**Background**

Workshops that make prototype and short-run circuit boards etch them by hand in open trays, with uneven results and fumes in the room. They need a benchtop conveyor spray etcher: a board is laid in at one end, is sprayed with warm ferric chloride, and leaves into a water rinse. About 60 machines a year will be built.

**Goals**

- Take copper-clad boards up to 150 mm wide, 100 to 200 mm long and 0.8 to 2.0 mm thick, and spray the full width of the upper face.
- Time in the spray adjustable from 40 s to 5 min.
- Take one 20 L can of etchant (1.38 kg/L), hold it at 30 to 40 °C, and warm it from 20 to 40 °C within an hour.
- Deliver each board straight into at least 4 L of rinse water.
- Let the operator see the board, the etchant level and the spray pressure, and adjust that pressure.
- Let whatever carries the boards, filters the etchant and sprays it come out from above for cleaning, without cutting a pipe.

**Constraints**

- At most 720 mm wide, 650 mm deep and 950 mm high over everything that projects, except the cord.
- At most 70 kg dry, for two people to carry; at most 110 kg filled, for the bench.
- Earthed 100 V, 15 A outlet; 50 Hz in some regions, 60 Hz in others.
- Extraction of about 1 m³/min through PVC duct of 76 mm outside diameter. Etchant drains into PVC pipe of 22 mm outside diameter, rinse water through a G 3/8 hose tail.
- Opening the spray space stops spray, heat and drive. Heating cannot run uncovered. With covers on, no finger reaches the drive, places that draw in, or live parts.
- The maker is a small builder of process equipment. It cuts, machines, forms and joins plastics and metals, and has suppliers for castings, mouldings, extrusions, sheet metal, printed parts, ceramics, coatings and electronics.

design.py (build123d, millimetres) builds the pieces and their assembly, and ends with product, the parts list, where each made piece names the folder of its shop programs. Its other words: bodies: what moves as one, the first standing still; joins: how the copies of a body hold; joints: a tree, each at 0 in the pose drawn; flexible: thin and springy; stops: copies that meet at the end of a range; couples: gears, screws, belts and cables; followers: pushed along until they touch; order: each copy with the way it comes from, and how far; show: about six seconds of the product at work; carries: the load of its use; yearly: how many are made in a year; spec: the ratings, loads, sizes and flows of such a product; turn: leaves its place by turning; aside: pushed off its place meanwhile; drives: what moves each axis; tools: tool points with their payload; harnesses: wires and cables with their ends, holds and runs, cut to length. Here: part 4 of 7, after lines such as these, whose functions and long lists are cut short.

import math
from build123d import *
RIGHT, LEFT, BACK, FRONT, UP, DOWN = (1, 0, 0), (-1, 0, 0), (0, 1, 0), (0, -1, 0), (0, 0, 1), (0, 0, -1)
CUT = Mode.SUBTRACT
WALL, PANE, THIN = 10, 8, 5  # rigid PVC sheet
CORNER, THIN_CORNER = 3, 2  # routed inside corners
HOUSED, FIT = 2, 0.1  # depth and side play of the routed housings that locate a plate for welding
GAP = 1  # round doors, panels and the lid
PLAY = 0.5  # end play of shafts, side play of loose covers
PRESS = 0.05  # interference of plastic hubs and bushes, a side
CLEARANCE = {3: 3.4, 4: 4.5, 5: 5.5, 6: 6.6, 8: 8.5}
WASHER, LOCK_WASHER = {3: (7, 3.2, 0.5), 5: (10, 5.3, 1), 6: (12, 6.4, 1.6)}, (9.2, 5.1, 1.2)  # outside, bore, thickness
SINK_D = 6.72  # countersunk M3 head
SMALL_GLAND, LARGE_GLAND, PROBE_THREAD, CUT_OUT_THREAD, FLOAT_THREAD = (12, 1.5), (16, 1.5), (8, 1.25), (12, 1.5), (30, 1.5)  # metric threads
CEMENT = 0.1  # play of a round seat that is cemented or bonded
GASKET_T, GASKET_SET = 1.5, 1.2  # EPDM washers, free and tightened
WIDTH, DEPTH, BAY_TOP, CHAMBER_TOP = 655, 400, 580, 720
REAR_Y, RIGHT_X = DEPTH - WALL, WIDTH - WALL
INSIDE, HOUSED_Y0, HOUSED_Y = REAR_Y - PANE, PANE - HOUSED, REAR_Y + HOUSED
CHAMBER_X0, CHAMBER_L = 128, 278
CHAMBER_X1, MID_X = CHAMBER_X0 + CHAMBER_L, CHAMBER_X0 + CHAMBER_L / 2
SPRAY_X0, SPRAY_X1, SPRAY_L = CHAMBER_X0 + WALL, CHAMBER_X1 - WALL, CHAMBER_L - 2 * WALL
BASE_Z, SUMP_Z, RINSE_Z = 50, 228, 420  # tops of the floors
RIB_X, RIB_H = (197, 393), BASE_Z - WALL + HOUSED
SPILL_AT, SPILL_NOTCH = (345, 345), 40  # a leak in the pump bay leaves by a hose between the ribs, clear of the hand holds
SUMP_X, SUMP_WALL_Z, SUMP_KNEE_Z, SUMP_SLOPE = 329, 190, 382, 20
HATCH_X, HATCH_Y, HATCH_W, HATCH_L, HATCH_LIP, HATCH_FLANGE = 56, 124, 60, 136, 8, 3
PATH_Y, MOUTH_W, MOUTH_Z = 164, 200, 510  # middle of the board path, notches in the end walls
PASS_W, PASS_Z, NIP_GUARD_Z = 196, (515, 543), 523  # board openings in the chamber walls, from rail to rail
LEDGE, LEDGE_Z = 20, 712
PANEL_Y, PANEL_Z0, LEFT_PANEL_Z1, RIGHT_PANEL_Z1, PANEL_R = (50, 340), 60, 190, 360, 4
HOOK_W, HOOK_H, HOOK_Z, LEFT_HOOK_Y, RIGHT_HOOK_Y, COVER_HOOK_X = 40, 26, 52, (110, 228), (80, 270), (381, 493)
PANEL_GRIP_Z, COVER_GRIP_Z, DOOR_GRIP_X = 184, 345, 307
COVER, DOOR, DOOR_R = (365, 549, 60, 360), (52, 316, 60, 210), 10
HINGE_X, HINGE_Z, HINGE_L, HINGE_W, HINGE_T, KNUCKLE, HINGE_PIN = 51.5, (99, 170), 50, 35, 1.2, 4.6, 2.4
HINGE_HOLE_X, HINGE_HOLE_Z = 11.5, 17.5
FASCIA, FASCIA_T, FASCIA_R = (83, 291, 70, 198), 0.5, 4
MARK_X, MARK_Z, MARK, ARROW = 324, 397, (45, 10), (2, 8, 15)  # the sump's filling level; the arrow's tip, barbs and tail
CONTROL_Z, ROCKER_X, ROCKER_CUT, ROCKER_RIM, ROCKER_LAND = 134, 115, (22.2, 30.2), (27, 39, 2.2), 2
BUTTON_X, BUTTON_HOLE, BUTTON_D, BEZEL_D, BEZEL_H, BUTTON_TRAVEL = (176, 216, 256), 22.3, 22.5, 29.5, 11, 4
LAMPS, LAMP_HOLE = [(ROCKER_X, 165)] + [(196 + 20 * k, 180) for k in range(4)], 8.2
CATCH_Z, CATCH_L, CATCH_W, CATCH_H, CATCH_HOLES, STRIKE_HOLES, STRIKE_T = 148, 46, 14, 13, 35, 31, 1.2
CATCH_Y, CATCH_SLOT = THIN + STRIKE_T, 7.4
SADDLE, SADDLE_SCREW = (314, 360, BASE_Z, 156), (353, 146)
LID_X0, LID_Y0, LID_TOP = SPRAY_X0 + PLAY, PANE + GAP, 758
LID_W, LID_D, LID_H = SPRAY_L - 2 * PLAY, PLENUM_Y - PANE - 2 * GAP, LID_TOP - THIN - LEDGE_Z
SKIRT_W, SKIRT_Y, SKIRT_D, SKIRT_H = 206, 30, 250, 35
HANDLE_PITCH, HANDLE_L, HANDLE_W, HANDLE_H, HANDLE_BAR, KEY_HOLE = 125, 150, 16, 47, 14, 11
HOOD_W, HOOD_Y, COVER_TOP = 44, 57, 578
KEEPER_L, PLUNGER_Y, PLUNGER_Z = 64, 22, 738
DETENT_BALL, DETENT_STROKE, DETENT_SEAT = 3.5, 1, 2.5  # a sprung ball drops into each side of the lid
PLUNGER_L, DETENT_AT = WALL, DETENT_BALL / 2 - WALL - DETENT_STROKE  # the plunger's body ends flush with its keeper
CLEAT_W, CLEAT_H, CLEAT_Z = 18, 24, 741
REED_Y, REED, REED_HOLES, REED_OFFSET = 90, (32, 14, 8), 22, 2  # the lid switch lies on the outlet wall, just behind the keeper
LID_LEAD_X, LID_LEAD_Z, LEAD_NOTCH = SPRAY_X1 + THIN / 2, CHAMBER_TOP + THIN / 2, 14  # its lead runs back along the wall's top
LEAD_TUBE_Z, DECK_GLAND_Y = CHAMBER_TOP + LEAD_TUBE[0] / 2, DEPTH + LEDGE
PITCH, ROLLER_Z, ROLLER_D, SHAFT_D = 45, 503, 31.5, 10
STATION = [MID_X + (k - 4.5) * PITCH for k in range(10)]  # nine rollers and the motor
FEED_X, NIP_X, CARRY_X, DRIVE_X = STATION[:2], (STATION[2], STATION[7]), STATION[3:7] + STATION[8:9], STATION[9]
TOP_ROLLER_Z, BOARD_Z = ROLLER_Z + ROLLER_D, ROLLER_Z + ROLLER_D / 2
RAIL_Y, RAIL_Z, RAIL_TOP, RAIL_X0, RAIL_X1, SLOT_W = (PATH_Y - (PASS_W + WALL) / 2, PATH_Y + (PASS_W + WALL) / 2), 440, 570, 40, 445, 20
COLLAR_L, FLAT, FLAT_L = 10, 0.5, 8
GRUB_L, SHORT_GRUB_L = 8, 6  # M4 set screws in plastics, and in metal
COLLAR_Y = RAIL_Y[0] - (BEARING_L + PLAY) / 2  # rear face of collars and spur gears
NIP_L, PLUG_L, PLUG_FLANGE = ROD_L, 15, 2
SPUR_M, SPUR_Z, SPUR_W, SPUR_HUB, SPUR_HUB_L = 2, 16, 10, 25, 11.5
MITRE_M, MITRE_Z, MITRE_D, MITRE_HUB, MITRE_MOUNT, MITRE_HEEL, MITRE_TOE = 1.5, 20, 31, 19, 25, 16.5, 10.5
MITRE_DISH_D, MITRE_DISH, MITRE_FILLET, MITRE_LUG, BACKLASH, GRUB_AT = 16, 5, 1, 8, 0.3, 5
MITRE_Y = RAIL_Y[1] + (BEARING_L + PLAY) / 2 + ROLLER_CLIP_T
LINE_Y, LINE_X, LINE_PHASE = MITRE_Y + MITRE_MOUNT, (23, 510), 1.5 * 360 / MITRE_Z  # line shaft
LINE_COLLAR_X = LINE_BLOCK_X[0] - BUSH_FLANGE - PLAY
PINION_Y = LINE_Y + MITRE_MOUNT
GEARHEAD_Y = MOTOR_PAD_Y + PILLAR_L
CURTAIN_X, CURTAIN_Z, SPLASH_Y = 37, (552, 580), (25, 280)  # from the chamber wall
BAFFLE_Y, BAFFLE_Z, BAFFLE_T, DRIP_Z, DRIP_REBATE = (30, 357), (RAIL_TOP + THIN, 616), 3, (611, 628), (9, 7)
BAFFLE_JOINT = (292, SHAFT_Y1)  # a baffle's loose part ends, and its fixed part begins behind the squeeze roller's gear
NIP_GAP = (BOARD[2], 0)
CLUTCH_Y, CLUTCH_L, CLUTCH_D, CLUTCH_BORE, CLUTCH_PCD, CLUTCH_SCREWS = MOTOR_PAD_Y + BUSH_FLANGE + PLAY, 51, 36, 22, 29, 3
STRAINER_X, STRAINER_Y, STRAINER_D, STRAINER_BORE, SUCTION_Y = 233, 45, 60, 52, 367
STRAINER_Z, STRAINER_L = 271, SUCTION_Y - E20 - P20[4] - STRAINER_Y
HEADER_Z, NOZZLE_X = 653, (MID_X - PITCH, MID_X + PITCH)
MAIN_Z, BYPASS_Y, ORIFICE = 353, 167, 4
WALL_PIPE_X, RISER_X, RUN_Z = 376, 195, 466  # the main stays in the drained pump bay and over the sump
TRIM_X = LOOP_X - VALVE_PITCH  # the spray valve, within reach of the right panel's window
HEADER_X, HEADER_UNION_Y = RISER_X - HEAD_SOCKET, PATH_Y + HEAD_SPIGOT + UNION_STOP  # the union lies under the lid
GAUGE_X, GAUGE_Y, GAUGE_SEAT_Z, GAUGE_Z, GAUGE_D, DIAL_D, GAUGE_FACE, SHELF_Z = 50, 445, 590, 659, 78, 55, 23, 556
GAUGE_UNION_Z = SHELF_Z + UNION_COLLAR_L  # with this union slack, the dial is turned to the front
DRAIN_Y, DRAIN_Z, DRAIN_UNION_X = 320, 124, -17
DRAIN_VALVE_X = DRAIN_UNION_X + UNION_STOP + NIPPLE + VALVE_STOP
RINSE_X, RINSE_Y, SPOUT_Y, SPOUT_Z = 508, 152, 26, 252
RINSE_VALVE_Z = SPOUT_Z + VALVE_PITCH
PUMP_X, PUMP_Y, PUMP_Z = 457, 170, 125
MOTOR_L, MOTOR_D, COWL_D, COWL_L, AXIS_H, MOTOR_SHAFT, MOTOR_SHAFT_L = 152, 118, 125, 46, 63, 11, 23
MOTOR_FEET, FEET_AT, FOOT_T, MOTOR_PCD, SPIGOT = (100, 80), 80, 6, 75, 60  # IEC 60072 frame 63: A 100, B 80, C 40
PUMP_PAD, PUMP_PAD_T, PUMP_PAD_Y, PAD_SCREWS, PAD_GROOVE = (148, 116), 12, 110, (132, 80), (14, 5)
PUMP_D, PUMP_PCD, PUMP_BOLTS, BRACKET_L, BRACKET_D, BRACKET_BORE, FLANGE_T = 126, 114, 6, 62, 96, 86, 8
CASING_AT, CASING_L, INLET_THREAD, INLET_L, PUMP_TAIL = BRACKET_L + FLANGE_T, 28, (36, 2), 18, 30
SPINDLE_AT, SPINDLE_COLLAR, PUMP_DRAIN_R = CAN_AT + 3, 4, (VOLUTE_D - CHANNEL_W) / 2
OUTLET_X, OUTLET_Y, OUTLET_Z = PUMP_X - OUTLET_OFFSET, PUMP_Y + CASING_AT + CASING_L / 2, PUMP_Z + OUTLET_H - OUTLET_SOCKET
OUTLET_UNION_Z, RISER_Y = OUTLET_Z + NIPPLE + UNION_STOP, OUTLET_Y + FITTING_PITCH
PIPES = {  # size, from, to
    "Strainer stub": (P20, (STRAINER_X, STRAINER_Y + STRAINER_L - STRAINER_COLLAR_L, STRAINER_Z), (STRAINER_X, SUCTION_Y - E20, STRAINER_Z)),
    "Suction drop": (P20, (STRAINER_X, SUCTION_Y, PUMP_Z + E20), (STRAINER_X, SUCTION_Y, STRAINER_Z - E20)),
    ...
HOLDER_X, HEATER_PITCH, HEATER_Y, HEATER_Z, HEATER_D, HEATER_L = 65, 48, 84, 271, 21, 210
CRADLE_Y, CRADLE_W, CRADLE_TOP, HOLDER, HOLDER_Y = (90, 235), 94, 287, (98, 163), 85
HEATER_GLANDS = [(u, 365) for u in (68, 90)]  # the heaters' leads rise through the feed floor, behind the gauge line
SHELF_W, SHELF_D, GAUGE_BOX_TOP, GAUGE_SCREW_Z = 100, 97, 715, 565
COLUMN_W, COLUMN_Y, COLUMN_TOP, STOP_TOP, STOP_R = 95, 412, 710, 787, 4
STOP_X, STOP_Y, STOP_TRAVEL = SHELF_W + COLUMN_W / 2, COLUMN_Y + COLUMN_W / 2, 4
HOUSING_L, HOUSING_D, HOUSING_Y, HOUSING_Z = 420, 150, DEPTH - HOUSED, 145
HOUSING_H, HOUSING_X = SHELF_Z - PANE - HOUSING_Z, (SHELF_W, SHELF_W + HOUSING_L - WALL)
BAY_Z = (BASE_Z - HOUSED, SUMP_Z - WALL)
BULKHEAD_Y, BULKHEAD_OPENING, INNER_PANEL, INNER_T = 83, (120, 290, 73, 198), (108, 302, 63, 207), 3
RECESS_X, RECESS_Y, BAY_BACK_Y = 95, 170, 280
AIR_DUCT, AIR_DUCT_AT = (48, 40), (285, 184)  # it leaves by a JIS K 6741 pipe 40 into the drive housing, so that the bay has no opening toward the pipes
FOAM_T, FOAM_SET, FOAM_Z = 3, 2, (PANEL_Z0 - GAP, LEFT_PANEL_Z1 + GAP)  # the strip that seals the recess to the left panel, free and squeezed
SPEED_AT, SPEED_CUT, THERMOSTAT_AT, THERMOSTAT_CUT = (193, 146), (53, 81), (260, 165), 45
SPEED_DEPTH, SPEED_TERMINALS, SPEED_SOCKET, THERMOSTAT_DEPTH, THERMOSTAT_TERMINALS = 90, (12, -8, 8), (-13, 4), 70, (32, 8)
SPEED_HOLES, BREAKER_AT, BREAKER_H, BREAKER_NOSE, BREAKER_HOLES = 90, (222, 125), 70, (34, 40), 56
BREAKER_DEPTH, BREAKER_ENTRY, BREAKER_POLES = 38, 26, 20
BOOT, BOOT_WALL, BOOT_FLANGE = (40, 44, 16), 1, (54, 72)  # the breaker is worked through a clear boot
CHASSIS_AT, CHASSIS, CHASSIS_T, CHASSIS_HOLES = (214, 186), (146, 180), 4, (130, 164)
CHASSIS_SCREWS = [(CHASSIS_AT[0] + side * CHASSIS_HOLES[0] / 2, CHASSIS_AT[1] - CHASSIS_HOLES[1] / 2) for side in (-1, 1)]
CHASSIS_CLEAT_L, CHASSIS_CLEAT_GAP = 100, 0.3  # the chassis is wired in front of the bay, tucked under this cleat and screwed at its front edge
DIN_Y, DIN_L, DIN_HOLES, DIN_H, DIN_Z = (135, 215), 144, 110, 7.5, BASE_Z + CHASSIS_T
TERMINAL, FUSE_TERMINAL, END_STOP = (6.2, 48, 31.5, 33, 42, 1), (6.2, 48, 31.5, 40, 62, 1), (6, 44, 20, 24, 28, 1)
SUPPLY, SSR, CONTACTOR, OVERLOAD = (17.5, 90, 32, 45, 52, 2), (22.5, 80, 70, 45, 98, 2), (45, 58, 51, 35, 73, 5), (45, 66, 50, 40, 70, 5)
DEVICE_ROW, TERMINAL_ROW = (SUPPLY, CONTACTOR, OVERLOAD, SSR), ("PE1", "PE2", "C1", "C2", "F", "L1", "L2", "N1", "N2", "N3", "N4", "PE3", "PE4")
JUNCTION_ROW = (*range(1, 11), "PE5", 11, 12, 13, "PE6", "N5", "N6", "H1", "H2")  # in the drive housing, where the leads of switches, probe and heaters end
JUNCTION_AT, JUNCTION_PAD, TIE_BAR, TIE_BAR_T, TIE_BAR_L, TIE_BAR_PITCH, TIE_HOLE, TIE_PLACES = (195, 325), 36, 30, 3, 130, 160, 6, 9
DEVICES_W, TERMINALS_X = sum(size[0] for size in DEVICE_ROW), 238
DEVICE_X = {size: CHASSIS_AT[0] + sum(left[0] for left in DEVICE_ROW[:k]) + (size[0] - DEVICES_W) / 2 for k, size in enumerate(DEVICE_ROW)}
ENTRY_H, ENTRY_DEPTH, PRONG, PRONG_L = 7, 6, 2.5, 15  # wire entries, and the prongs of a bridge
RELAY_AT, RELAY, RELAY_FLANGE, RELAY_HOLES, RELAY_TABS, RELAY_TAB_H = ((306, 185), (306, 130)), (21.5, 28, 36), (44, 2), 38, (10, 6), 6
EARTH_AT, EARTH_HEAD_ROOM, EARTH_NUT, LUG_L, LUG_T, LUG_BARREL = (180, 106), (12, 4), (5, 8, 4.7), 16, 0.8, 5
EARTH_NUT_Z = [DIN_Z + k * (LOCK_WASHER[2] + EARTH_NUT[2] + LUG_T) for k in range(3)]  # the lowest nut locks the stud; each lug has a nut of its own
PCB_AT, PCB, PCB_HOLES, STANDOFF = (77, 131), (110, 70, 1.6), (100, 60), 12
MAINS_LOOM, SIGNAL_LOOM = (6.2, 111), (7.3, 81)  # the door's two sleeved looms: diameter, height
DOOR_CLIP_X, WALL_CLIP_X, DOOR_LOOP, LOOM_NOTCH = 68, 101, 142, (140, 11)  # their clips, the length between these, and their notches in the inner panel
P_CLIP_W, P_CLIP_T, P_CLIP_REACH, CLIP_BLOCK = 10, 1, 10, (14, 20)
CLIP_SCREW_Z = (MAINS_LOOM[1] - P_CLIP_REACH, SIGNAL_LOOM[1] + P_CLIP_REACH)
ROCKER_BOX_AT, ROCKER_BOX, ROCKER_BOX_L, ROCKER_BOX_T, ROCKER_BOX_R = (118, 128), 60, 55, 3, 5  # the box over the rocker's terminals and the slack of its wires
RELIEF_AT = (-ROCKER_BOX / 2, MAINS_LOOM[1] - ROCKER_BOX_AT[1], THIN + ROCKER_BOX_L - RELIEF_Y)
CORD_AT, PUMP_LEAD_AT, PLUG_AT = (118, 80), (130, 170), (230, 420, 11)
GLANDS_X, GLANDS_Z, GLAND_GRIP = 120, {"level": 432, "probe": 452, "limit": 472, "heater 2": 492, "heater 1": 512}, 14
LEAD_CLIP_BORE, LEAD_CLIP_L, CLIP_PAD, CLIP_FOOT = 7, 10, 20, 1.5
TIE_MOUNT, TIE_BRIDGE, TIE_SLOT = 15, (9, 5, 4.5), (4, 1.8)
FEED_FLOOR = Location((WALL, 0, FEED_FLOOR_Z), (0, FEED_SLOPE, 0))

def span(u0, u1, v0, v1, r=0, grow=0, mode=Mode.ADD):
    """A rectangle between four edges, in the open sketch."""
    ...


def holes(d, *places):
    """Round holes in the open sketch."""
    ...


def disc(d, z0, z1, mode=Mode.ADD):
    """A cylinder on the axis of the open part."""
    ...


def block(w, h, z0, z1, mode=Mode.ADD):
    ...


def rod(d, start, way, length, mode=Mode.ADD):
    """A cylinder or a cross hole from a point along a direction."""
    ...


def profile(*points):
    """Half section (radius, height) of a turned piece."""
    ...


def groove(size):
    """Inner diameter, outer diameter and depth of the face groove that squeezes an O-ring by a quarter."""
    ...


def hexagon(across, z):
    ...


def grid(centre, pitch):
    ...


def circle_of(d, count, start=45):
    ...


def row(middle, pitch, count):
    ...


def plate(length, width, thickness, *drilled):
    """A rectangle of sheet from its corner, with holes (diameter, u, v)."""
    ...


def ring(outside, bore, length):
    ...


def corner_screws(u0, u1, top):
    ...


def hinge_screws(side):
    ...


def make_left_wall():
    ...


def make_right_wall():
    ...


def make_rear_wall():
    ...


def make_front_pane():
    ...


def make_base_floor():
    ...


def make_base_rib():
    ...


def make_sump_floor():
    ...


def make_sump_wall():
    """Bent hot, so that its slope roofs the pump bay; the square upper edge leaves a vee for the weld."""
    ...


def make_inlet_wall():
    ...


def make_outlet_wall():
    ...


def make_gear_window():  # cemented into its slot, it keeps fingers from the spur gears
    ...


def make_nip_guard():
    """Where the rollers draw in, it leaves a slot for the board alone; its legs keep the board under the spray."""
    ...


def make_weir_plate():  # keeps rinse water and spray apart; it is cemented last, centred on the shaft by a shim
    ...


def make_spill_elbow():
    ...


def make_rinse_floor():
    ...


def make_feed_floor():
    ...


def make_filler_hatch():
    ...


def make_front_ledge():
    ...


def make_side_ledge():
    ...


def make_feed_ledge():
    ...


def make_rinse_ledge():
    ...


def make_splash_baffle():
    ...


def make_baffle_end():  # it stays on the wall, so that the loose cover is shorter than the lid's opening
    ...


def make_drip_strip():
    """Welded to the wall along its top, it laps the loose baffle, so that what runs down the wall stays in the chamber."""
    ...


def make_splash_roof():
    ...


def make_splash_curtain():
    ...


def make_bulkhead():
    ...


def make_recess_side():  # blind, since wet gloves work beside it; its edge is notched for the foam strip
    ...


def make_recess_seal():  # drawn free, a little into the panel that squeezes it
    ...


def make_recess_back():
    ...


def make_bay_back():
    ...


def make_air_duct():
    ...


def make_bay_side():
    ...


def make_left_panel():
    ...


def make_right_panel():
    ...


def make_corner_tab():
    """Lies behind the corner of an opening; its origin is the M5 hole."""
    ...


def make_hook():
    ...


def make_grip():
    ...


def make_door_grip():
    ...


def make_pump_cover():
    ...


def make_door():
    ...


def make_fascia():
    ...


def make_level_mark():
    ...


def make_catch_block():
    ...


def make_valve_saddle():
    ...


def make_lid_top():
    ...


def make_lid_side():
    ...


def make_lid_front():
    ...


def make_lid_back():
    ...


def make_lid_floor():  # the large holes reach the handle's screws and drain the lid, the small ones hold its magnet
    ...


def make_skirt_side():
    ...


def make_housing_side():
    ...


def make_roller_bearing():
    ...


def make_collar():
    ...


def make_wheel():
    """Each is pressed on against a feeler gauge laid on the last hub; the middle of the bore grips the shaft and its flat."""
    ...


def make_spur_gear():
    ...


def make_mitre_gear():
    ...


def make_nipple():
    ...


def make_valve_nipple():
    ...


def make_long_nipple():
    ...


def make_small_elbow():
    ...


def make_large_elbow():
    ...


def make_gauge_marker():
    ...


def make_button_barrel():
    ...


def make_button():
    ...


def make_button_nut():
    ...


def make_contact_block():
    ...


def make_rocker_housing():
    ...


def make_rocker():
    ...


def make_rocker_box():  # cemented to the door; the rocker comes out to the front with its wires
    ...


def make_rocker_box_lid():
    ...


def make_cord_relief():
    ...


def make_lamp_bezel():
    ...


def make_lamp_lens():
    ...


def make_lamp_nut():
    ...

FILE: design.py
def make_thermostat():
    with BuildPart() as controller:
        block(48, 48, 0, 6)
        with BuildSketch():
            RectangleRounded(THERMOSTAT_CUT - 0.2, THERMOSTAT_CUT - 0.2, 2)
        extrude(amount=-THERMOSTAT_DEPTH)
        with GridLocations(*THERMOSTAT_TERMINALS, 2, 5):
            block(ENTRY_H, ENTRY_H, -THERMOSTAT_DEPTH, ENTRY_DEPTH - THERMOSTAT_DEPTH, CUT)
        with Locations((0, 7)):
            block(38, 22, 5.5, 6, CUT)
        with Locations(*[(u, -14) for u in row(0, 10, 4)]):
            block(7, 5, 6, 7)
    return controller.part


def make_thermostat_clip():
    with BuildPart() as clip:
        with BuildSketch():
            RectangleRounded(52, 52, 3)
            RectangleRounded(THERMOSTAT_CUT - 0.2, THERMOSTAT_CUT - 0.2, 2, mode=CUT)
        extrude(amount=10)
    return clip.part


def make_breaker():
    with BuildPart() as breaker:
        block(40, BREAKER_H, -BREAKER_DEPTH, 0)
        block(*BREAKER_NOSE, 0, 8)
        with Locations((-5, 4)):
            block(12, 7, 8, 18)  # toggle
        with Locations((10, -10)):
            disc(6, 8, 10)  # test button
        with Locations(*[(0, v) for v in row(0, BREAKER_HOLES, 2)]):
            disc(4, -9, 0, CUT)
        with GridLocations(BREAKER_POLES, BREAKER_H, 2, 2):
            block(ENTRY_H, 2 * ENTRY_DEPTH, *row(-BREAKER_ENTRY, ENTRY_H, 2), CUT)  # wire entries
        with GridLocations(BREAKER_POLES, BREAKER_H - WALL, 2, 2):
            disc(7, -BREAKER_DEPTH, 3 - BREAKER_DEPTH, CUT)  # their screws, on the back
    return breaker.part


def boot_flange():
    with BuildSketch() as flange:
        RectangleRounded(*BOOT_FLANGE, THIN)
        holes(CLEARANCE[4], *[(0, v) for v in row(0, BREAKER_HOLES, 2)])
    return flange.sketch


def make_breaker_boot():
    with BuildPart() as boot:
        with BuildSketch():
            RectangleRounded(*BOOT[:2], CORNER)
        extrude(amount=BOOT[2])
        fillet(boot.edges().group_by(Axis.Z)[-1], BOOT_WALL)
        extrude(boot_flange(), GASKET_T, dir=UP)
        block(*[size - 2 * BOOT_WALL - GAP for size in BOOT[:2]], 0, BOOT[2] - BOOT_WALL, CUT)
    return boot.part


def make_boot_frame():
    with BuildPart() as frame:
        with BuildSketch():
            add(boot_flange())
            RectangleRounded(BOOT[0] + GAP, BOOT[1] + GAP, CORNER, mode=CUT)
        extrude(amount=THIN)
    return frame.part


def make_chassis():
    with BuildPart() as chassis:
        with BuildSketch():
            RectangleRounded(*CHASSIS, CORNER)
            holes(CLEARANCE[4], *[Vector(place) - Vector(CHASSIS_AT) for place in CHASSIS_SCREWS])
            holes(4, *[(u, y - CHASSIS_AT[1]) for y in DIN_Y for u in row(0, DIN_HOLES, 2)])
            holes(5, Vector(EARTH_AT) - Vector(CHASSIS_AT))
        extrude(amount=CHASSIS_T)
    return chassis.part


def make_chassis_cleat():
    return plate(CHASSIS_CLEAT_L, PANE, PANE)


def make_din_rail():  # EN 60715, 35 x 7.5
    with BuildPart() as hat:
        block(DIN_L, 27, 0, DIN_H)
        block(DIN_L, 35, DIN_H - 1, DIN_H)
        block(DIN_L, 25, 1, DIN_H, CUT)
        with Locations(*[(u, 0) for u in row(0, DIN_HOLES, 2)]):
            disc(CLEARANCE[4], 0, 1, CUT)
    return hat.part


def rail_device(width, height, shoulder, nose, depth, ways):
    """A case that clips over the rail, with wire entries at each end; z = 0 is the back of the rail."""
    with BuildPart() as case:
        block(width, height, 2, DIN_H + shoulder)
        block(width, nose, 2, DIN_H + depth)
        block(width, 33.8, 2, DIN_H, CUT)
        block(width, 35, DIN_H - 1, DIN_H, CUT)
        with GridLocations(width / ways, height, ways, 2):
            block(0.6 * width / ways, 2 * ENTRY_DEPTH, shoulder - ENTRY_H, shoulder, CUT)
    return case.part


def make_contactor():
    return rail_device(*CONTACTOR)


def make_overload_relay():
    return rail_device(*OVERLOAD)


def make_heater_relay():
    return rail_device(*SSR)


def make_control_supply():
    return rail_device(*SUPPLY)


def make_terminal():
    top = DIN_H + TERMINAL[4]
    with BuildPart() as terminal:
        add(rail_device(*TERMINAL))
        block(PRONG, PRONG, top - PRONG_L, top, CUT)
        with Locations((0, -12), (0, 12)):
            disc(4.5, top - 5, top, CUT)  # clamping screws
    return terminal.part


def make_fuse_terminal():
    return rail_device(*FUSE_TERMINAL)


def make_bridge(ways):
    with BuildPart() as bridge:
        block(ways * TERMINAL[0] - 2 * GAP, PRONG + GAP, 0, 2)
        with GridLocations(TERMINAL[0], 0, ways, 1):
            block(PRONG + PRESS, PRONG + PRESS, GAP - PRONG_L, 0)
    return bridge.part


def make_power_relay():
    with BuildPart() as relay:
        block(*RELAY[:2], 0, RELAY[2])
        block(RELAY[0], RELAY_FLANGE[0], 0, RELAY_FLANGE[1])
        with GridLocations(0, RELAY_HOLES, 1, 2):
            disc(CLEARANCE[3], 0, RELAY_FLANGE[1], CUT)
        with GridLocations(*RELAY_TABS, 2, 4):
            block(4.8, 0.5, RELAY[2], RELAY[2] + RELAY_TAB_H)  # push-on tabs
    return relay.part


def make_earth_lug():
    with BuildPart() as lug:
        with BuildSketch():
            Circle(4.5)
            span(0, LUG_L / 2 + GAP, -2, 2)
            holes(5.3, (0, 0))
        extrude(amount=LUG_T)
        rod(LUG_BARREL, (LUG_L / 2, 0, (LUG_BARREL + LUG_T) / 2), RIGHT, LUG_L / 2)
    return lug.part


def make_junction_pad():  # takes the rail's screws, so that none enters the tank's wall
    with BuildPart() as pad:
        with BuildSketch():
            RectangleRounded(DIN_L, JUNCTION_PAD, CORNER)
            holes(4, *[(u, 0) for u in row(0, DIN_HOLES, 2)])
        extrude(amount=WALL)
    return pad.part


def tie_holes():
    return [(TIE_BAR / 2, 0, w) for w in row(TIE_BAR_L / 2, 2 * TERMINAL[0], TIE_PLACES + 1)]


def make_tie_bar():  # PVC angle; each cable is tied to it through two holes, in line with its terminals
    with BuildPart() as bar:
        with BuildSketch():
            span(0, TIE_BAR, 0, TIE_BAR_T)
            span(0, TIE_BAR_T, 0, TIE_BAR)
        extrude(amount=TIE_BAR_L)
        for mouth in tie_holes():
            rod(TIE_HOLE, mouth, BACK, TIE_BAR_T, CUT)
    return bar.part


def make_clip_block():
    with BuildPart() as seat:
        with BuildSketch():
            RectangleRounded(*CLIP_BLOCK, THIN_CORNER)
            holes(3, *[(0, z - sum(CLIP_SCREW_Z) / 2) for z in CLIP_SCREW_Z])
        extrude(amount=PANE)
    return seat.part


def p_clip(bore):
    """Closed on its loom, which lies along y; the screw stands on x."""
    with BuildPart() as clip:
        with BuildSketch():
            span(0, P_CLIP_REACH + P_CLIP_W / 2 - PLAY, *row(0, P_CLIP_W, 2))
            fillet(vertices().group_by(Axis.X)[-1], CORNER)
            holes(CLEARANCE[3], (P_CLIP_REACH, 0))
        extrude(amount=2 * P_CLIP_T)
        for d, mode in ((bore + 2 * P_CLIP_T, Mode.ADD), (bore, CUT)):
            rod(d, (0, -P_CLIP_W / 2, P_CLIP_T + bore / 2), BACK, P_CLIP_W, mode)
    return clip.part


def make_loom_clip():
    return p_clip(SIGNAL_LOOM[0])


def make_mains_clip():
    return p_clip(MAINS_LOOM[0])


def make_lead_clip():
    with BuildPart() as clip:
        block(CLIP_PAD, CLIP_PAD, 0, CLIP_FOOT)
        for d, mode in ((LEAD_CLIP_BORE + 2, Mode.ADD), (LEAD_CLIP_BORE - FIT, CUT)):
            rod(d, (-LEAD_CLIP_L / 2, 0, CLIP_FOOT + LEAD_CLIP_BORE / 2), RIGHT, LEAD_CLIP_L, mode)
    return clip.part


def make_tie_mount():
    with BuildPart() as mount:
        block(*TIE_BRIDGE[:2], 0, TIE_BRIDGE[2])
        block(TIE_SLOT[0], TIE_MOUNT, 0, CLIP_FOOT + TIE_SLOT[1], CUT)
        block(TIE_MOUNT, TIE_MOUNT, 0, CLIP_FOOT)
    return mount.part


def make_end_stop():
    return rail_device(*END_STOP)


def make_control_board():
    with BuildPart() as board:
        with BuildSketch():
            RectangleRounded(*PCB[:2], 2)
            holes(3.2, *grid((0, 0), PCB_HOLES))
        extrude(amount=PCB[2])
    return board.part


def make_standoff():
    with BuildPart() as post:
        extrude(hexagon(5.5, 0), STANDOFF)
        disc(3, -6, 0)
        disc(3, STANDOFF - 8, STANDOFF, CUT)
    return post.part


def gland(thread, across, cable):
    with BuildPart() as body:
        disc(across - 1, 5, 20)
        fillet(body.edges().sort_by(Axis.Z)[-1], 3)
        extrude(hexagon(across, 0), 5)
        extrude(hexagon(across, 7), 7)
        disc(thread, -8, 0)
        disc(cable, -8, 20, CUT)
    return body.part


def make_small_gland():
    return gland(SMALL_GLAND[0], 15, 6.2)


def make_sensor_gland():
    return gland(SMALL_GLAND[0], 15, 4.4)


def make_large_gland():
    return gland(LARGE_GLAND[0], 19, 8.2)


def make_mains_plug():  # JIS C 8303, two poles and earth
    with BuildPart() as plug:
        block(22, 28, 0, 36)
        fillet(plug.edges().filter_by(Axis.Z), 5)
        with Locations((-4, -6.35), (-4, 6.35)):
            block(6.3, 1.5, 36, 53)
        with Locations((7.9, 0)):
            disc(4.8, 36, 57)
    return plug.part


# ---------------------------------------------------------------- Hardware

def hinge_leaf(side, knuckles):
    pitch = HINGE_L / 5
    with BuildPart() as leaf:
        with BuildSketch():
            span(*sorted((side * (KNUCKLE / 2 + 0.2), side * HINGE_W / 2)), -HINGE_L / 2, HINGE_L / 2)
            for k in knuckles:
                span(*sorted((0, side * KNUCKLE)), (k - 0.5) * pitch + 0.05, (k + 0.5) * pitch - 0.05)
        extrude(amount=HINGE_T)
        for k in knuckles:
            rod(KNUCKLE, (0, (k - 0.5) * pitch + 0.05, KNUCKLE / 2), BACK, pitch - 0.1)
        with Locations(*[(side * HINGE_HOLE_X, s * HINGE_HOLE_Z, HINGE_T) for s in (-1, 1)]):
            CounterSinkHole(CLEARANCE[3] / 2, SINK_D / 2, counter_sink_angle=90)
    return leaf.part


def make_fixed_leaf():
    with BuildPart() as leaf:
        add(hinge_leaf(-1, (-2, 0, 2)))
        rod(HINGE_PIN, (0, -HINGE_L / 2, KNUCKLE / 2), BACK, HINGE_L)
    return leaf.part


def make_moving_leaf():
    with BuildPart() as leaf:
        add(hinge_leaf(1, (-1, 1)))
        rod(HINGE_PIN + 0.06, (0, -HINGE_L / 2, KNUCKLE / 2), BACK, HINGE_L, CUT)
    return leaf.part


def make_door_catch():
    with BuildPart() as catch:
        with Locations((0, CATCH_SLOT)):
            block(CATCH_L, CATCH_W - 2, 0, 3)
        with Locations((0, CATCH_W / 2)):
            block(22, CATCH_W, 0, CATCH_H)
        with Locations(*[(u, CATCH_SLOT) for u in row(0, CATCH_HOLES, 2)]):
            disc(CLEARANCE[3], 0, 3, CUT)
    return catch.part


def make_door_strike():
    with BuildPart() as strike:
        with BuildSketch():
            RectangleRounded(40, 12, 2)
        extrude(amount=STRIKE_T)
        with Locations(*[(u, 0, STRIKE_T) for u in row(0, STRIKE_HOLES, 2)]):
            CounterSinkHole(CLEARANCE[3] / 2, SINK_D / 2, counter_sink_angle=90)
    return strike.part


def make_lid_handle():
    leg = HANDLE_L - HANDLE_PITCH
    with BuildPart() as handle:
        with BuildSketch(Plane.XZ) as bow:
            span(-HANDLE_L / 2, HANDLE_L / 2, 0, HANDLE_H)
            fillet(bow.vertices().group_by(Axis.Y)[-1], HANDLE_BAR)
            span(leg - HANDLE_L / 2, HANDLE_L / 2 - leg, -HANDLE_H, HANDLE_H - HANDLE_BAR, 5, mode=CUT)
        extrude(amount=HANDLE_W / 2, both=True)
        fillet([e for f in handle.faces().filter_by(Axis.Y) for e in f.edges() if e.center().Z > 1], 3)
        with Locations(*[(u, 0) for u in row(0, HANDLE_PITCH, 2)]):
            disc(6, 0, 14, CUT)
    return handle.part


def make_lid_plunger():
    with BuildPart() as plunger:
        disc(11, 0, 4)
        fillet(plunger.edges().sort_by(Axis.Z)[-1], 2)
        block(1.2, 11, 2.5, 4, CUT)
        disc(6, -PLUNGER_L, 0)
        disc(DETENT_BALL + 0.05, -PLUNGER_L, DETENT_AT + DETENT_BALL, CUT)
    return plunger.part


def make_plunger_ball():
    with BuildPart() as ball:
        with Locations((0, 0, DETENT_AT)):
            Sphere(DETENT_BALL / 2)
    return ball.part

def make_pan_screw(d, length):
    head, height = {3: (5.6, 2.4), 4: (8, 3.1), 5: (9.5, 3.7)}[d]
    with BuildPart() as screw:
        disc(head, 0, height)
        fillet(screw.edges().sort_by(Axis.Z)[-1], 0.55 * height)
        disc(d, -length, 0)
        block(0.9 * d, 0.2 * d, 0.45 * height, height, CUT)
        block(0.2 * d, 0.9 * d, 0.45 * height, height, CUT)
    return screw.part


def make_cap_screw(d, length):
    head, key = {4: (7, 3), 5: (8.5, 4), 6: (10, 5)}[d]
    with BuildPart() as screw:
        disc(head, 0, d)
        disc(d, -length, 0)
        extrude(hexagon(key, d), -0.55 * d, mode=CUT)
    return screw.part


def make_hexagon_screw(length):
    with BuildPart() as screw:
        extrude(hexagon(10, 0), 4)
        disc(6, -length, 0)
    return screw.part


def make_countersunk_screw(length):
    with BuildPart() as screw:
        revolve(profile((0, -length), (1.5, -length), (1.5, 1.5 - SINK_D / 2), (SINK_D / 2, 0), (0, 0)), Axis.Z)
        extrude(hexagon(2, 0), -1.3, mode=CUT)
    return screw.part


def make_set_screw(length):
    with BuildPart() as screw:
        disc(4, -length, 0)
        chamfer(screw.edges().sort_by(Axis.Z)[0], 0.45)
        extrude(hexagon(2, 0), -2.3, mode=CUT)
    return screw.part


def make_nut(d, flats, height):
    with BuildPart() as nut:
        extrude(hexagon(flats, 0), height)
        disc(d, 0, height, CUT)
    return nut.part


def make_washer(size):
    return ring(*size)


# ---------------------------------------------------------------- Places

def at(point, z_dir, x_dir=None):
    """Local z along z_dir; local x points up, or right where z_dir is vertical, unless it is given."""
    return Plane(point, x_dir=x_dir or (RIGHT if z_dir in (UP, DOWN) else UP), z_dir=z_dir).location


def across(x, y=0, z=0):
    """A plate across the machine: its left face at x."""
    return at((x, y, z), RIGHT, BACK)


def facing(x, y, z):
    """A plate or unit that faces the operator: its back at y."""
    return at((x, y, z), FRONT, RIGHT)


def grip_at(point, out, along):
    return at(point, Vector(along).cross(Vector(out)), along) * Pos(0, 0, -PANE / 2)


def laid(name):
    _, start, end = PIPES[name]
    return at(start, tuple(round(v) for v in (Vector(end) - Vector(start)).normalized()))


def grub(hub, height=GRUB_AT, length=GRUB_L, seat=SHAFT_D / 2 - FLAT):
    """The set screw of a hub, with its tip on the shaft's flat."""
    return hub * at((seat + length, 0, height), RIGHT)


def squeezed(face):
    """A rubber washer on a face: it is drawn free, a little into both of its neighbours."""
    return face * Pos(0, 0, (GASKET_SET - GASKET_T) / 2)


def grooved(face, size):
    return face * Pos(0, 0, -groove(size)[2] / 2)


VALVES = {  # centre, stem, bore
    "sump drain": ((DRAIN_VALVE_X, DRAIN_Y, DRAIN_Z), FRONT, RIGHT),
    "rinse drain": ((RINSE_X, RINSE_Y, RINSE_VALVE_Z), RIGHT, UP),
    "spray valve": ((TRIM_X, RISER_Y, MAIN_Z), DOWN, RIGHT),
}
VALVE_TURN = {"sump drain": 0, "rinse drain": -90, "spray valve": 0}  # 0 is open
DETENTS = {"left detent": ((CHAMBER_X0, PLUNGER_Y, PLUNGER_Z), LEFT), "right detent": ((CHAMBER_X1, PLUNGER_Y, PLUNGER_Z), RIGHT)}
LUG_WAYS = (LEFT, RIGHT)  # the cord's earth, and above it the bond to the earth terminals
LUGS = [at((*EARTH_AT, z - LUG_T), UP, way) for z, way in zip(EARTH_NUT_Z[1:], LUG_WAYS)]
PUMP, STOP, BREAKER = at((PUMP_X, PUMP_Y, PUMP_Z), BACK), Pos(STOP_X, STOP_Y, STOP_TOP), at((RECESS_X + THIN, *BREAKER_AT), LEFT, FRONT)
BUTTONS, PILOTS = [facing(x, -FASCIA_T, CONTROL_Z) for x in BUTTON_X], [facing(x, -FASCIA_T, z) for x, z in LAMPS]
SPEED, REGULATOR = (facing(x, BULKHEAD_Y - INNER_T, z) for x, z in (SPEED_AT, THERMOSTAT_AT))
JUNCTION = at((JUNCTION_AT[0], DEPTH + WALL, JUNCTION_AT[1]), BACK, RIGHT)
TIE_BARS = [at((JUNCTION_AT[0], DEPTH + TIE_BAR, z), along, leg) * Pos(0, 0, -TIE_BAR_L / 2)
            for z, along, leg in zip(row(JUNCTION_AT[1], TIE_BAR_PITCH, 2), (RIGHT, LEFT), (UP, DOWN))]
DEVICES = {size: Pos(x, DIN_Y[1], DIN_Z) for size, x in DEVICE_X.items()}
ROWS = ((Pos(TERMINALS_X, DIN_Y[0], DIN_Z), TERMINAL_ROW), (JUNCTION, JUNCTION_ROW))
TERMINALS = {name: middle * Pos(u, 0) for middle, names in ROWS for name, u in zip(names, row(0, TERMINAL[0], len(names)))}
EARTHED = [name for name in TERMINALS if str(name).startswith("PE")]
TERMINAL_KINDS = {"Terminal": [name for name in TERMINALS if name not in ("F", *EARTHED)], "Fuse terminal": ["F"], "Earth terminal": EARTHED}
SHORT_BRIDGES = (("C1", "C2"), ("L1", "L2"), ("N5", "N6"), ("H1", "H2"))
GLANDS = {
    "Small gland": {**{name: at((GLANDS_X, DEPTH, GLANDS_Z[name]), BACK) for name in ("probe", "heater 1", "heater 2")},
                    **{f"floor {k}": FEED_FLOOR * Pos(*place, PANE) for k, place in enumerate(HEATER_GLANDS, 1)}},
    "Sensor gland": {**{name: at((GLANDS_X, DEPTH, GLANDS_Z[name]), BACK) for name in ("level", "limit")}, "deck": Pos(LID_LEAD_X, DECK_GLAND_Y, SHELF_Z)},
    "Large gland": {"rear wall": at((CORD_AT[0], DEPTH, CORD_AT[1]), BACK), "bay back": at((CORD_AT[0], BAY_BACK_Y, CORD_AT[1]), FRONT),
                    "bay side": at((SUMP_X, *PUMP_LEAD_AT), RIGHT)},
}
P_CLIPS = {piece: {"door": at((DOOR_CLIP_X, THIN + PANE, z), BACK, way), "bulkhead": at((WALL_CLIP_X, BULKHEAD_Y, z), FRONT, way)}
           for piece, z, way in (("Mains clip", MAINS_LOOM[1], DOWN), ("Loom clip", SIGNAL_LOOM[1], UP))}
FACES = {  # that carry clips and tie mounts: where each lies, and the way it looks
    "Chassis": (DIN_Z, UP), "Door": (THIN, BACK), "Base floor": (BASE_Z, UP), "Sump floor": (BAY_Z[1], DOWN), "Bulkhead": (BULKHEAD_Y + PANE, BACK),
    "Recess back": (RECESS_X + THIN, RIGHT), "Recess side": (RECESS_Y, FRONT), "Bay side": (SUMP_X - THIN, LEFT),
    "Rear wall": (DEPTH, BACK), "Housing right": (HOUSING_X[1], LEFT), "Housing floor": (HOUSING_Z + THIN, UP), "Column front": (COLUMN_Y + THIN, BACK),
}


def stuck(piece, u, v, along):
    """A place on a piece's face, by the other two of x, y and z; the cable runs along its x."""
    level, normal = FACES[piece]
    others = iter((u, v))
    return piece, at([level if n else next(others) for n in normal], normal, along)


MOUNTS = {
    "supply tie": stuck("Chassis", 182, 166, RIGHT), "relay tie": stuck("Chassis", 277, 167, RIGHT), "front tie": stuck("Chassis", 264, 103.5, RIGHT),
    "rear tie 1": stuck("Chassis", 149, 268, RIGHT), "rear tie 2": stuck("Chassis", 220, 263, RIGHT), "rear tie 3": stuck("Chassis", 277, 264, RIGHT),
    **{f"low tie {k}": stuck("Door", x - 16, SIGNAL_LOOM[1], RIGHT) for k, x in enumerate(BUTTON_X, 1)},
    **{f"high tie {k}": stuck("Door", x + 16, 163, RIGHT) for k, x in enumerate(BUTTON_X, 1)},
    "earth tie": stuck("Base floor", 132, 200, BACK), "floor tie": stuck("Base floor", 121, 183, BACK),
    "recess tie": stuck("Recess back", 186, 92, UP), "board tie": stuck("Recess side", 78, 120, RIGHT),
    "jamb tie": stuck("Bulkhead", 300, 125, RIGHT), "lintel tie": stuck("Bulkhead", 240, 208, RIGHT),
    "side tie 1": stuck("Bay side", 220, 122, BACK), "side tie 2": stuck("Bay side", 165, 122, BACK), "side tie 3": stuck("Bay side", 115, 200, BACK),
    "duct tie": stuck("Sump floor", 180, 238, (-1, 3, 0)), "probe tie": stuck("Sump floor", 204, 165, BACK), "heater tie": stuck("Sump floor", 224, 222, (-1, 2, 0)),
    "column tie": stuck("Column front", 165, 630, UP), "stop tie": stuck("Rear wall", 170, 500, UP),
    "lid tie 1": stuck("Rear wall", 395, 650, UP), "lid tie 2": stuck("Rear wall", 360, 510, RIGHT), "lid tie 3": stuck("Rear wall", 240, 510, RIGHT),
}
CLIPS = {
    "motor clip 1": stuck("Housing right", 510, 320, UP), "motor clip 2": stuck("Housing right", 510, 215, UP),
    "motor clip 3": stuck("Housing floor", 410, 455, RIGHT), "motor clip 4": stuck("Housing floor", 270, 455, RIGHT),
    "motor clip 5": stuck("Sump floor", 120, 160, BACK), "motor clip 6": stuck("Bulkhead", 150, 207.5, RIGHT), "control clip": stuck("Recess back", 192, 196, BACK),
}

if __name__ == "__main__":
    hatch = FEED_FLOOR * Pos(HATCH_X, HATCH_Y, PANE)
    gearhead = at((DRIVE_X, GEARHEAD_Y, ROLLER_Z), BACK)
    clutch = at((DRIVE_X, CLUTCH_Y, ROLLER_Z), BACK)
    pump_drain = PUMP * Pos(-PUMP_DRAIN_R, 0, CASING_AT + CASING_L)
    gauge = facing(GAUGE_X, GAUGE_Y, GAUGE_Z)
    chassis = Pos(*CHASSIS_AT, BASE_Z)
    rails = [Pos(CHASSIS_AT[0], y, DIN_Z) for y in DIN_Y]
    bridged = Pos(TERMINAL[0] / 2, 0, DIN_H + TERMINAL[4])
    nozzles = [at((x, PATH_Y, HEADER_Z), DOWN) for x in NOZZLE_X]
    unions = [Pos(OUTLET_X, OUTLET_Y, OUTLET_UNION_Z), at((RISER_X, HEADER_UNION_Y, HEADER_Z), BACK), at((DRAIN_UNION_X, DRAIN_Y, DRAIN_Z), LEFT),
              Pos(GAUGE_X, GAUGE_Y, GAUGE_UNION_Z)]
    boot = at((RECESS_X, *BREAKER_AT), LEFT, FRONT)
    reed = at((SPRAY_X1 + REED[1] / 2, REED_Y, CHAMBER_TOP), UP, BACK)
    lid_magnet = at((LID_X0 + LID_W - PANE - GAP - REED[1] / 2, REED_Y, LEDGE_Z + THIN), UP, BACK)
    spur_phase, mitre_phase = Rot(0, 0, 180 / SPUR_Z), Rot(0, 0, LINE_PHASE)
    line = at((0, LINE_Y, ROLLER_Z), RIGHT, BACK) * mitre_phase
    top_axles = [(x, TOP_ROLLER_Z + gap) for x, gap in zip(NIP_X, NIP_GAP)]
    top_rollers = [at((x, 0, z), BACK) * spur_phase for x, z in top_axles]
    about = Rot(180, 0, 0)
    collars = [at((x, COLLAR_Y, ROLLER_Z), FRONT) for x in FEED_X + CARRY_X] + [line * Pos(0, 0, LINE_COLLAR_X) * about]
    collars += [p * Pos(0, 0, MITRE_Y) for p in top_rollers]
    spurs = [at((x, COLLAR_Y, ROLLER_Z), FRONT) for x in NIP_X] + [p * Pos(0, 0, COLLAR_Y) * about for p in top_rollers]
    mitres = [at((x, MITRE_Y, ROLLER_Z), BACK) for x in (*FEED_X, *CARRY_X, *NIP_X)]
    mitres += [line * Pos(0, 0, x + MITRE_MOUNT) * about for x in STATION] + [at((DRIVE_X, PINION_Y, ROLLER_Z), FRONT)]
    nips = [at((x, PATH_Y - NIP_L / 2, z), BACK) for x, z in [(x, ROLLER_Z) for x in NIP_X] + top_axles]
    axles = [(x, ROLLER_Z) for x in (*FEED_X, *CARRY_X, *NIP_X)] + top_axles
    left_screws, right_screws = corner_screws(*PANEL_Y, LEFT_PANEL_Z1), corner_screws(*PANEL_Y, RIGHT_PANEL_Z1)
    cover_screws = corner_screws(*COVER[:2], COVER[3])
    tab_turns = (Rot(0, 0, 90), Rot(0, 0, 0))
    door_bolts = [at((x, THIN, z), BACK) for x, z in hinge_screws(1)]
    motor_feet = [Pos(x, y, PUMP_Z - AXIS_H + FOOT_T) for x, y in grid((PUMP_X, PUMP_Y - FEET_AT), MOTOR_FEET)]
    pad_screws = [Pos(x, y, PUMP_Z - AXIS_H) for x, y in grid((PUMP_X, PUMP_PAD_Y), PAD_SCREWS)]
    holder = Pos(HOLDER_X - HOLDER[0] / 2, HOLDER_Y, SUMP_Z)
    rocker_box = facing(ROCKER_BOX_AT[0], THIN + ROCKER_BOX_L, ROCKER_BOX_AT[1])
    earth_nuts = [Pos(*EARTH_AT, z) for z in EARTH_NUT_Z]
    rows = [(ROWS[0][0], len(TERMINAL_ROW) * TERMINAL[0]), (rails[1], DEVICES_W), (JUNCTION, len(JUNCTION_ROW) * TERMINAL[0])]
    casing_bolts = [PUMP * Pos(u, v, CASING_AT + CASING_L) for u, v in circle_of(PUMP_PCD, PUMP_BOLTS)]
    strainer_end = at((STRAINER_X, STRAINER_Y + STRAINER_L, STRAINER_Z), FRONT)

    grip, tab, hook, nipple, small_elbow, large_elbow = make_grip(), make_corner_tab(), make_hook(), make_nipple(), make_small_elbow(), make_large_elbow()
    bearing, wheel, collar, spur_gear, mitre_gear = make_roller_bearing(), make_wheel(), make_collar(), make_spur_gear(), make_mitre_gear()
    housing_side, button, marker, large_gland, terminal = make_housing_side(), make_button(), make_gauge_marker(), make_large_gland(), make_terminal()
    set_screw, short_set_screw, valve_nipple, long_nipple = make_set_screw(GRUB_L), make_set_screw(SHORT_GRUB_L), make_valve_nipple(), make_long_nipple()
    lead_clip, tie_mount = make_lead_clip(), make_tie_mount()
    m3x8, m3x12, m4x12, m4x16, m5x16 = (make_pan_screw(*size) for size in ((3, 8), (3, 12), (4, 12), (4, 16), (5, 16)))

    assembly = Compound(children=[
        Pos(0, 0, BASE_Z - WALL) * make_base_floor(),  # Base floor
        *[across(x, HOUSED_Y0) * make_base_rib() for x in RIB_X],  # Base rib
        across(0) * make_left_wall(),  # Left wall
        across(RIGHT_X) * make_right_wall(),  # Right wall
        facing(0, DEPTH, 0) * make_rear_wall(),  # Rear wall
        facing(0, PANE, 0) * make_front_pane(),  # Front pane
        facing(MARK_X, 0, MARK_Z) * make_level_mark(),  # Level mark
        Pos(0, 0, SUMP_Z - WALL) * make_sump_floor(),  # Sump floor
        Pos(SUMP_X, PANE, SUMP_WALL_Z) * make_sump_wall(),  # Sump wall
        across(CHAMBER_X0) * make_inlet_wall(),  # Inlet wall
        across(SPRAY_X1) * make_outlet_wall(),  # Outlet wall
        *[across(x) * make_gear_window() for x in (CHAMBER_X0, CHAMBER_X1 - THIN)],  # Gear window
        across(CHAMBER_X0, PATH_Y - (PASS_W - CEMENT) / 2, PASS_Z[0] + CEMENT) * make_nip_guard(),  # Nip guard
        across(CHAMBER_X1) * make_weir_plate(),  # Weir plate
        Pos(*SPILL_AT, BASE_Z - WALL) * make_spill_elbow(),  # Spill elbow
        Pos(0, 0, RINSE_Z - WALL) * make_rinse_floor(),  # Rinse floor
        FEED_FLOOR * make_feed_floor(),  # Feed floor
        hatch * make_filler_hatch(),  # Filler hatch
        Pos(SPRAY_X0 - HOUSED, HOUSED_Y0, LEDGE_Z - LEDGE) * make_front_ledge(),  # Front ledge
        *[Pos(x, HOUSED_Y0 + LEDGE, LEDGE_Z - LEDGE) * make_side_ledge() for x in (SPRAY_X0 - HOUSED, SPRAY_X1 + HOUSED - LEDGE)],  # Side ledge
        *[Pos(WALL, y, RAIL_TOP - PANE) * make_feed_ledge() for y in (PANE, REAR_Y - PANE)],  # Feed ledge
        *[Pos(CHAMBER_X1, y, RAIL_TOP - PANE) * make_rinse_ledge() for y in (PANE, REAR_Y - PANE)],  # Rinse ledge
        *[across(x, BAFFLE_Y[0], BAFFLE_Z[0]) * make_splash_baffle() for x in (SPRAY_X0, SPRAY_X1 - BAFFLE_T)],  # Splash baffle
        *[across(x, BAFFLE_JOINT[1], BAFFLE_Z[0]) * make_baffle_end() for x in (SPRAY_X0, SPRAY_X1 - BAFFLE_T)],  # Baffle end
        *[p * make_drip_strip() for p in (across(SPRAY_X0, BAFFLE_Y[0], DRIP_Z[0]), at((SPRAY_X1, BAFFLE_Y[1], DRIP_Z[0]), LEFT, FRONT))],  # Drip strip
        *[Pos(x, SPLASH_Y[0], RAIL_TOP) * make_splash_roof() for x in (SPRAY_X0, SPRAY_X1 - CURTAIN_X)],  # Splash roof
        *[across(x) * make_splash_curtain() for x in (SPRAY_X0 + CURTAIN_X, SPRAY_X1 - CURTAIN_X - THIN)],  # Splash curtain
        facing(0, BULKHEAD_Y + PANE, 0) * make_bulkhead(),  # Bulkhead
        facing(0, RECESS_Y + THIN, 0) * make_recess_side(),  # Recess side
        facing(WALL + FOAM_SET - FOAM_T, RECESS_Y + THIN, FOAM_Z[0]) * make_recess_seal(),  # Recess seal
        across(RECESS_X) * make_recess_back(),  # Recess back
        facing(0, BAY_BACK_Y + THIN, 0) * make_bay_back(),  # Bay back
        at((AIR_DUCT_AT[0], BAY_BACK_Y, AIR_DUCT_AT[1]), BACK) * make_air_duct(),  # Air duct
        across(SUMP_X - THIN) * make_bay_side(),  # Bay side

        across(0) * make_left_panel(),  # Left panel
        across(RIGHT_X) * make_right_panel(),  # Right panel
        *[across(WALL, *p) * turn * tab for p, turn in zip(left_screws, tab_turns)],  # Panel tab
        *[across(RIGHT_X - WALL, *p) * turn * tab for p, turn in zip(right_screws, tab_turns)],  # Panel tab
        *[across(x, y, HOOK_Z) * hook for x, places in ((WALL, LEFT_HOOK_Y), (RIGHT_X - THIN, RIGHT_HOOK_Y)) for y in places],  # Panel hook
        grip_at((0, sum(PANEL_Y) / 2, PANEL_GRIP_Z), LEFT, BACK) * grip,  # Panel grip
        *[at((0, *p), LEFT) * make_pan_screw(5, 20) for p in (*left_screws, SADDLE_SCREW)],  # Panel screw
        *[at((WIDTH, *p), RIGHT) * make_pan_screw(5, 20) for p in right_screws],  # Panel screw
        across(WALL) * make_valve_saddle(),  # Valve saddle
        facing(0, PANE, 0) * make_pump_cover(),  # Pump cover
        *[facing(x, PANE + WALL, z) * turn * tab for (x, z), turn in zip(cover_screws, tab_turns)],  # Cover tab
        *[facing(x, PANE + THIN, HOOK_Z) * hook for x in COVER_HOOK_X],  # Cover hook
        grip_at((PUMP_X, 0, COVER_GRIP_Z), FRONT, RIGHT) * grip,  # Clear grip-1
        hatch * grip_at((0, 0, HATCH_FLANGE), UP, BACK) * grip,  # Clear grip-2
        *[at((x, 0, z), FRONT) * make_pan_screw(5, 18) for x, z in cover_screws],  # Cover screw
        *[at((x, HOOD_Y, CLEAT_Z), FRONT) * m5x16 for x in row(MID_X, CHAMBER_L + CLEAT_W, 2)],  # Cleat screw
        at((0, GAUGE_Y, GAUGE_SCREW_Z), LEFT) * m5x16,  # Cleat screw

        facing(0, THIN, 0) * make_door(),  # Door
        grip_at((DOOR_GRIP_X, 0, CONTROL_Z), FRONT, UP) * make_door_grip(),  # Door grip
        facing(0, 0, 0) * make_fascia(),  # Fascia
        *[facing(HINGE_X, 0, z) * make_fixed_leaf() for z in HINGE_Z],  # Fixed leaf
        *[facing(HINGE_X, 0, z) * make_moving_leaf() for z in HINGE_Z],  # Moving leaf
        *[facing(x, -HINGE_T, z) * make_countersunk_screw(8) for x, z in hinge_screws(-1)],  # Hinge screw
        *[facing(x, -HINGE_T, z) * make_countersunk_screw(10) for x, z in hinge_screws(1)],  # Door screw
        *[p * make_washer(WASHER[3]) for p in door_bolts],  # Door washer
        *[p * Pos(0, 0, WASHER[3][2]) * make_nut(3, 5.5, 2.4) for p in door_bolts],  # Door nut
        across(DOOR[1], PANE, CATCH_Z - CATCH_L / 2) * make_catch_block(),  # Catch block
        at((DOOR[1], CATCH_Y, CATCH_Z), LEFT) * make_door_catch(),  # Door catch

        *[at((DOOR[1] - 3, CATCH_Y + CATCH_SLOT, z), LEFT) * m3x12 for z in row(CATCH_Z, CATCH_HOLES, 2)],  # Catch screw
        at((DOOR_GRIP_X, THIN, CATCH_Z), BACK) * make_door_strike(),  # Door strike
        *[at((DOOR_GRIP_X, CATCH_Y, z), BACK) * make_countersunk_screw(12) for z in row(CATCH_Z, STRIKE_HOLES, 2)],  # Strike screw
        *[p * make_button_barrel() for p in BUTTONS],  # Button barrel
        BUTTONS[0] * button,  # Heater button
        BUTTONS[1] * button,  # Pump button
        BUTTONS[2] * button,  # Conveyor button
        *[at((x, THIN, CONTROL_Z), BACK) * make_button_nut() for x in BUTTON_X],  # Button nut
        *[p * make_contact_block() for p in BUTTONS],  # Button contacts
        facing(ROCKER_X, -FASCIA_T, CONTROL_Z) * make_rocker_housing(),  # Rocker housing
        facing(ROCKER_X, -FASCIA_T, CONTROL_Z) * make_rocker(),  # Rocker
        rocker_box * make_rocker_box(),  # Rocker box
        rocker_box * Pos(0, 0, -ROCKER_BOX_T) * make_rocker_box_lid(),  # Rocker box lid
        rocker_box * at(RELIEF_AT, RIGHT) * make_cord_relief(),  # Cord relief
        *[p * make_lamp_bezel() for p in PILOTS],  # Lamp bezel
        *[p * make_lamp_lens() for p in PILOTS],  # Lamp lens
        *[at((x, THIN, z), BACK) * make_lamp_nut() for x, z in LAMPS],  # Lamp nut

        Pos(LID_X0, LID_Y0, LID_TOP - THIN) * make_lid_top(),  # Lid top
        *[across(x, LID_Y0, LEDGE_Z) * make_lid_side() for x in (LID_X0, LID_X0 + LID_W - PANE)],  # Lid side
        facing(LID_X0 + PANE, LID_Y0 + THIN, LEDGE_Z + THIN) * make_lid_front(),  # Lid front
        facing(LID_X0 + PANE, LID_Y0 + LID_D, LEDGE_Z + THIN) * make_lid_back(),  # Lid back
        Pos(LID_X0 + PANE, LID_Y0, LEDGE_Z) * make_lid_floor(),  # Lid floor
        *[across(x, SKIRT_Y, LEDGE_Z - SKIRT_H) * make_skirt_side() for x in row(MID_X - PANE / 2, SKIRT_W - PANE, 2)],  # Skirt side
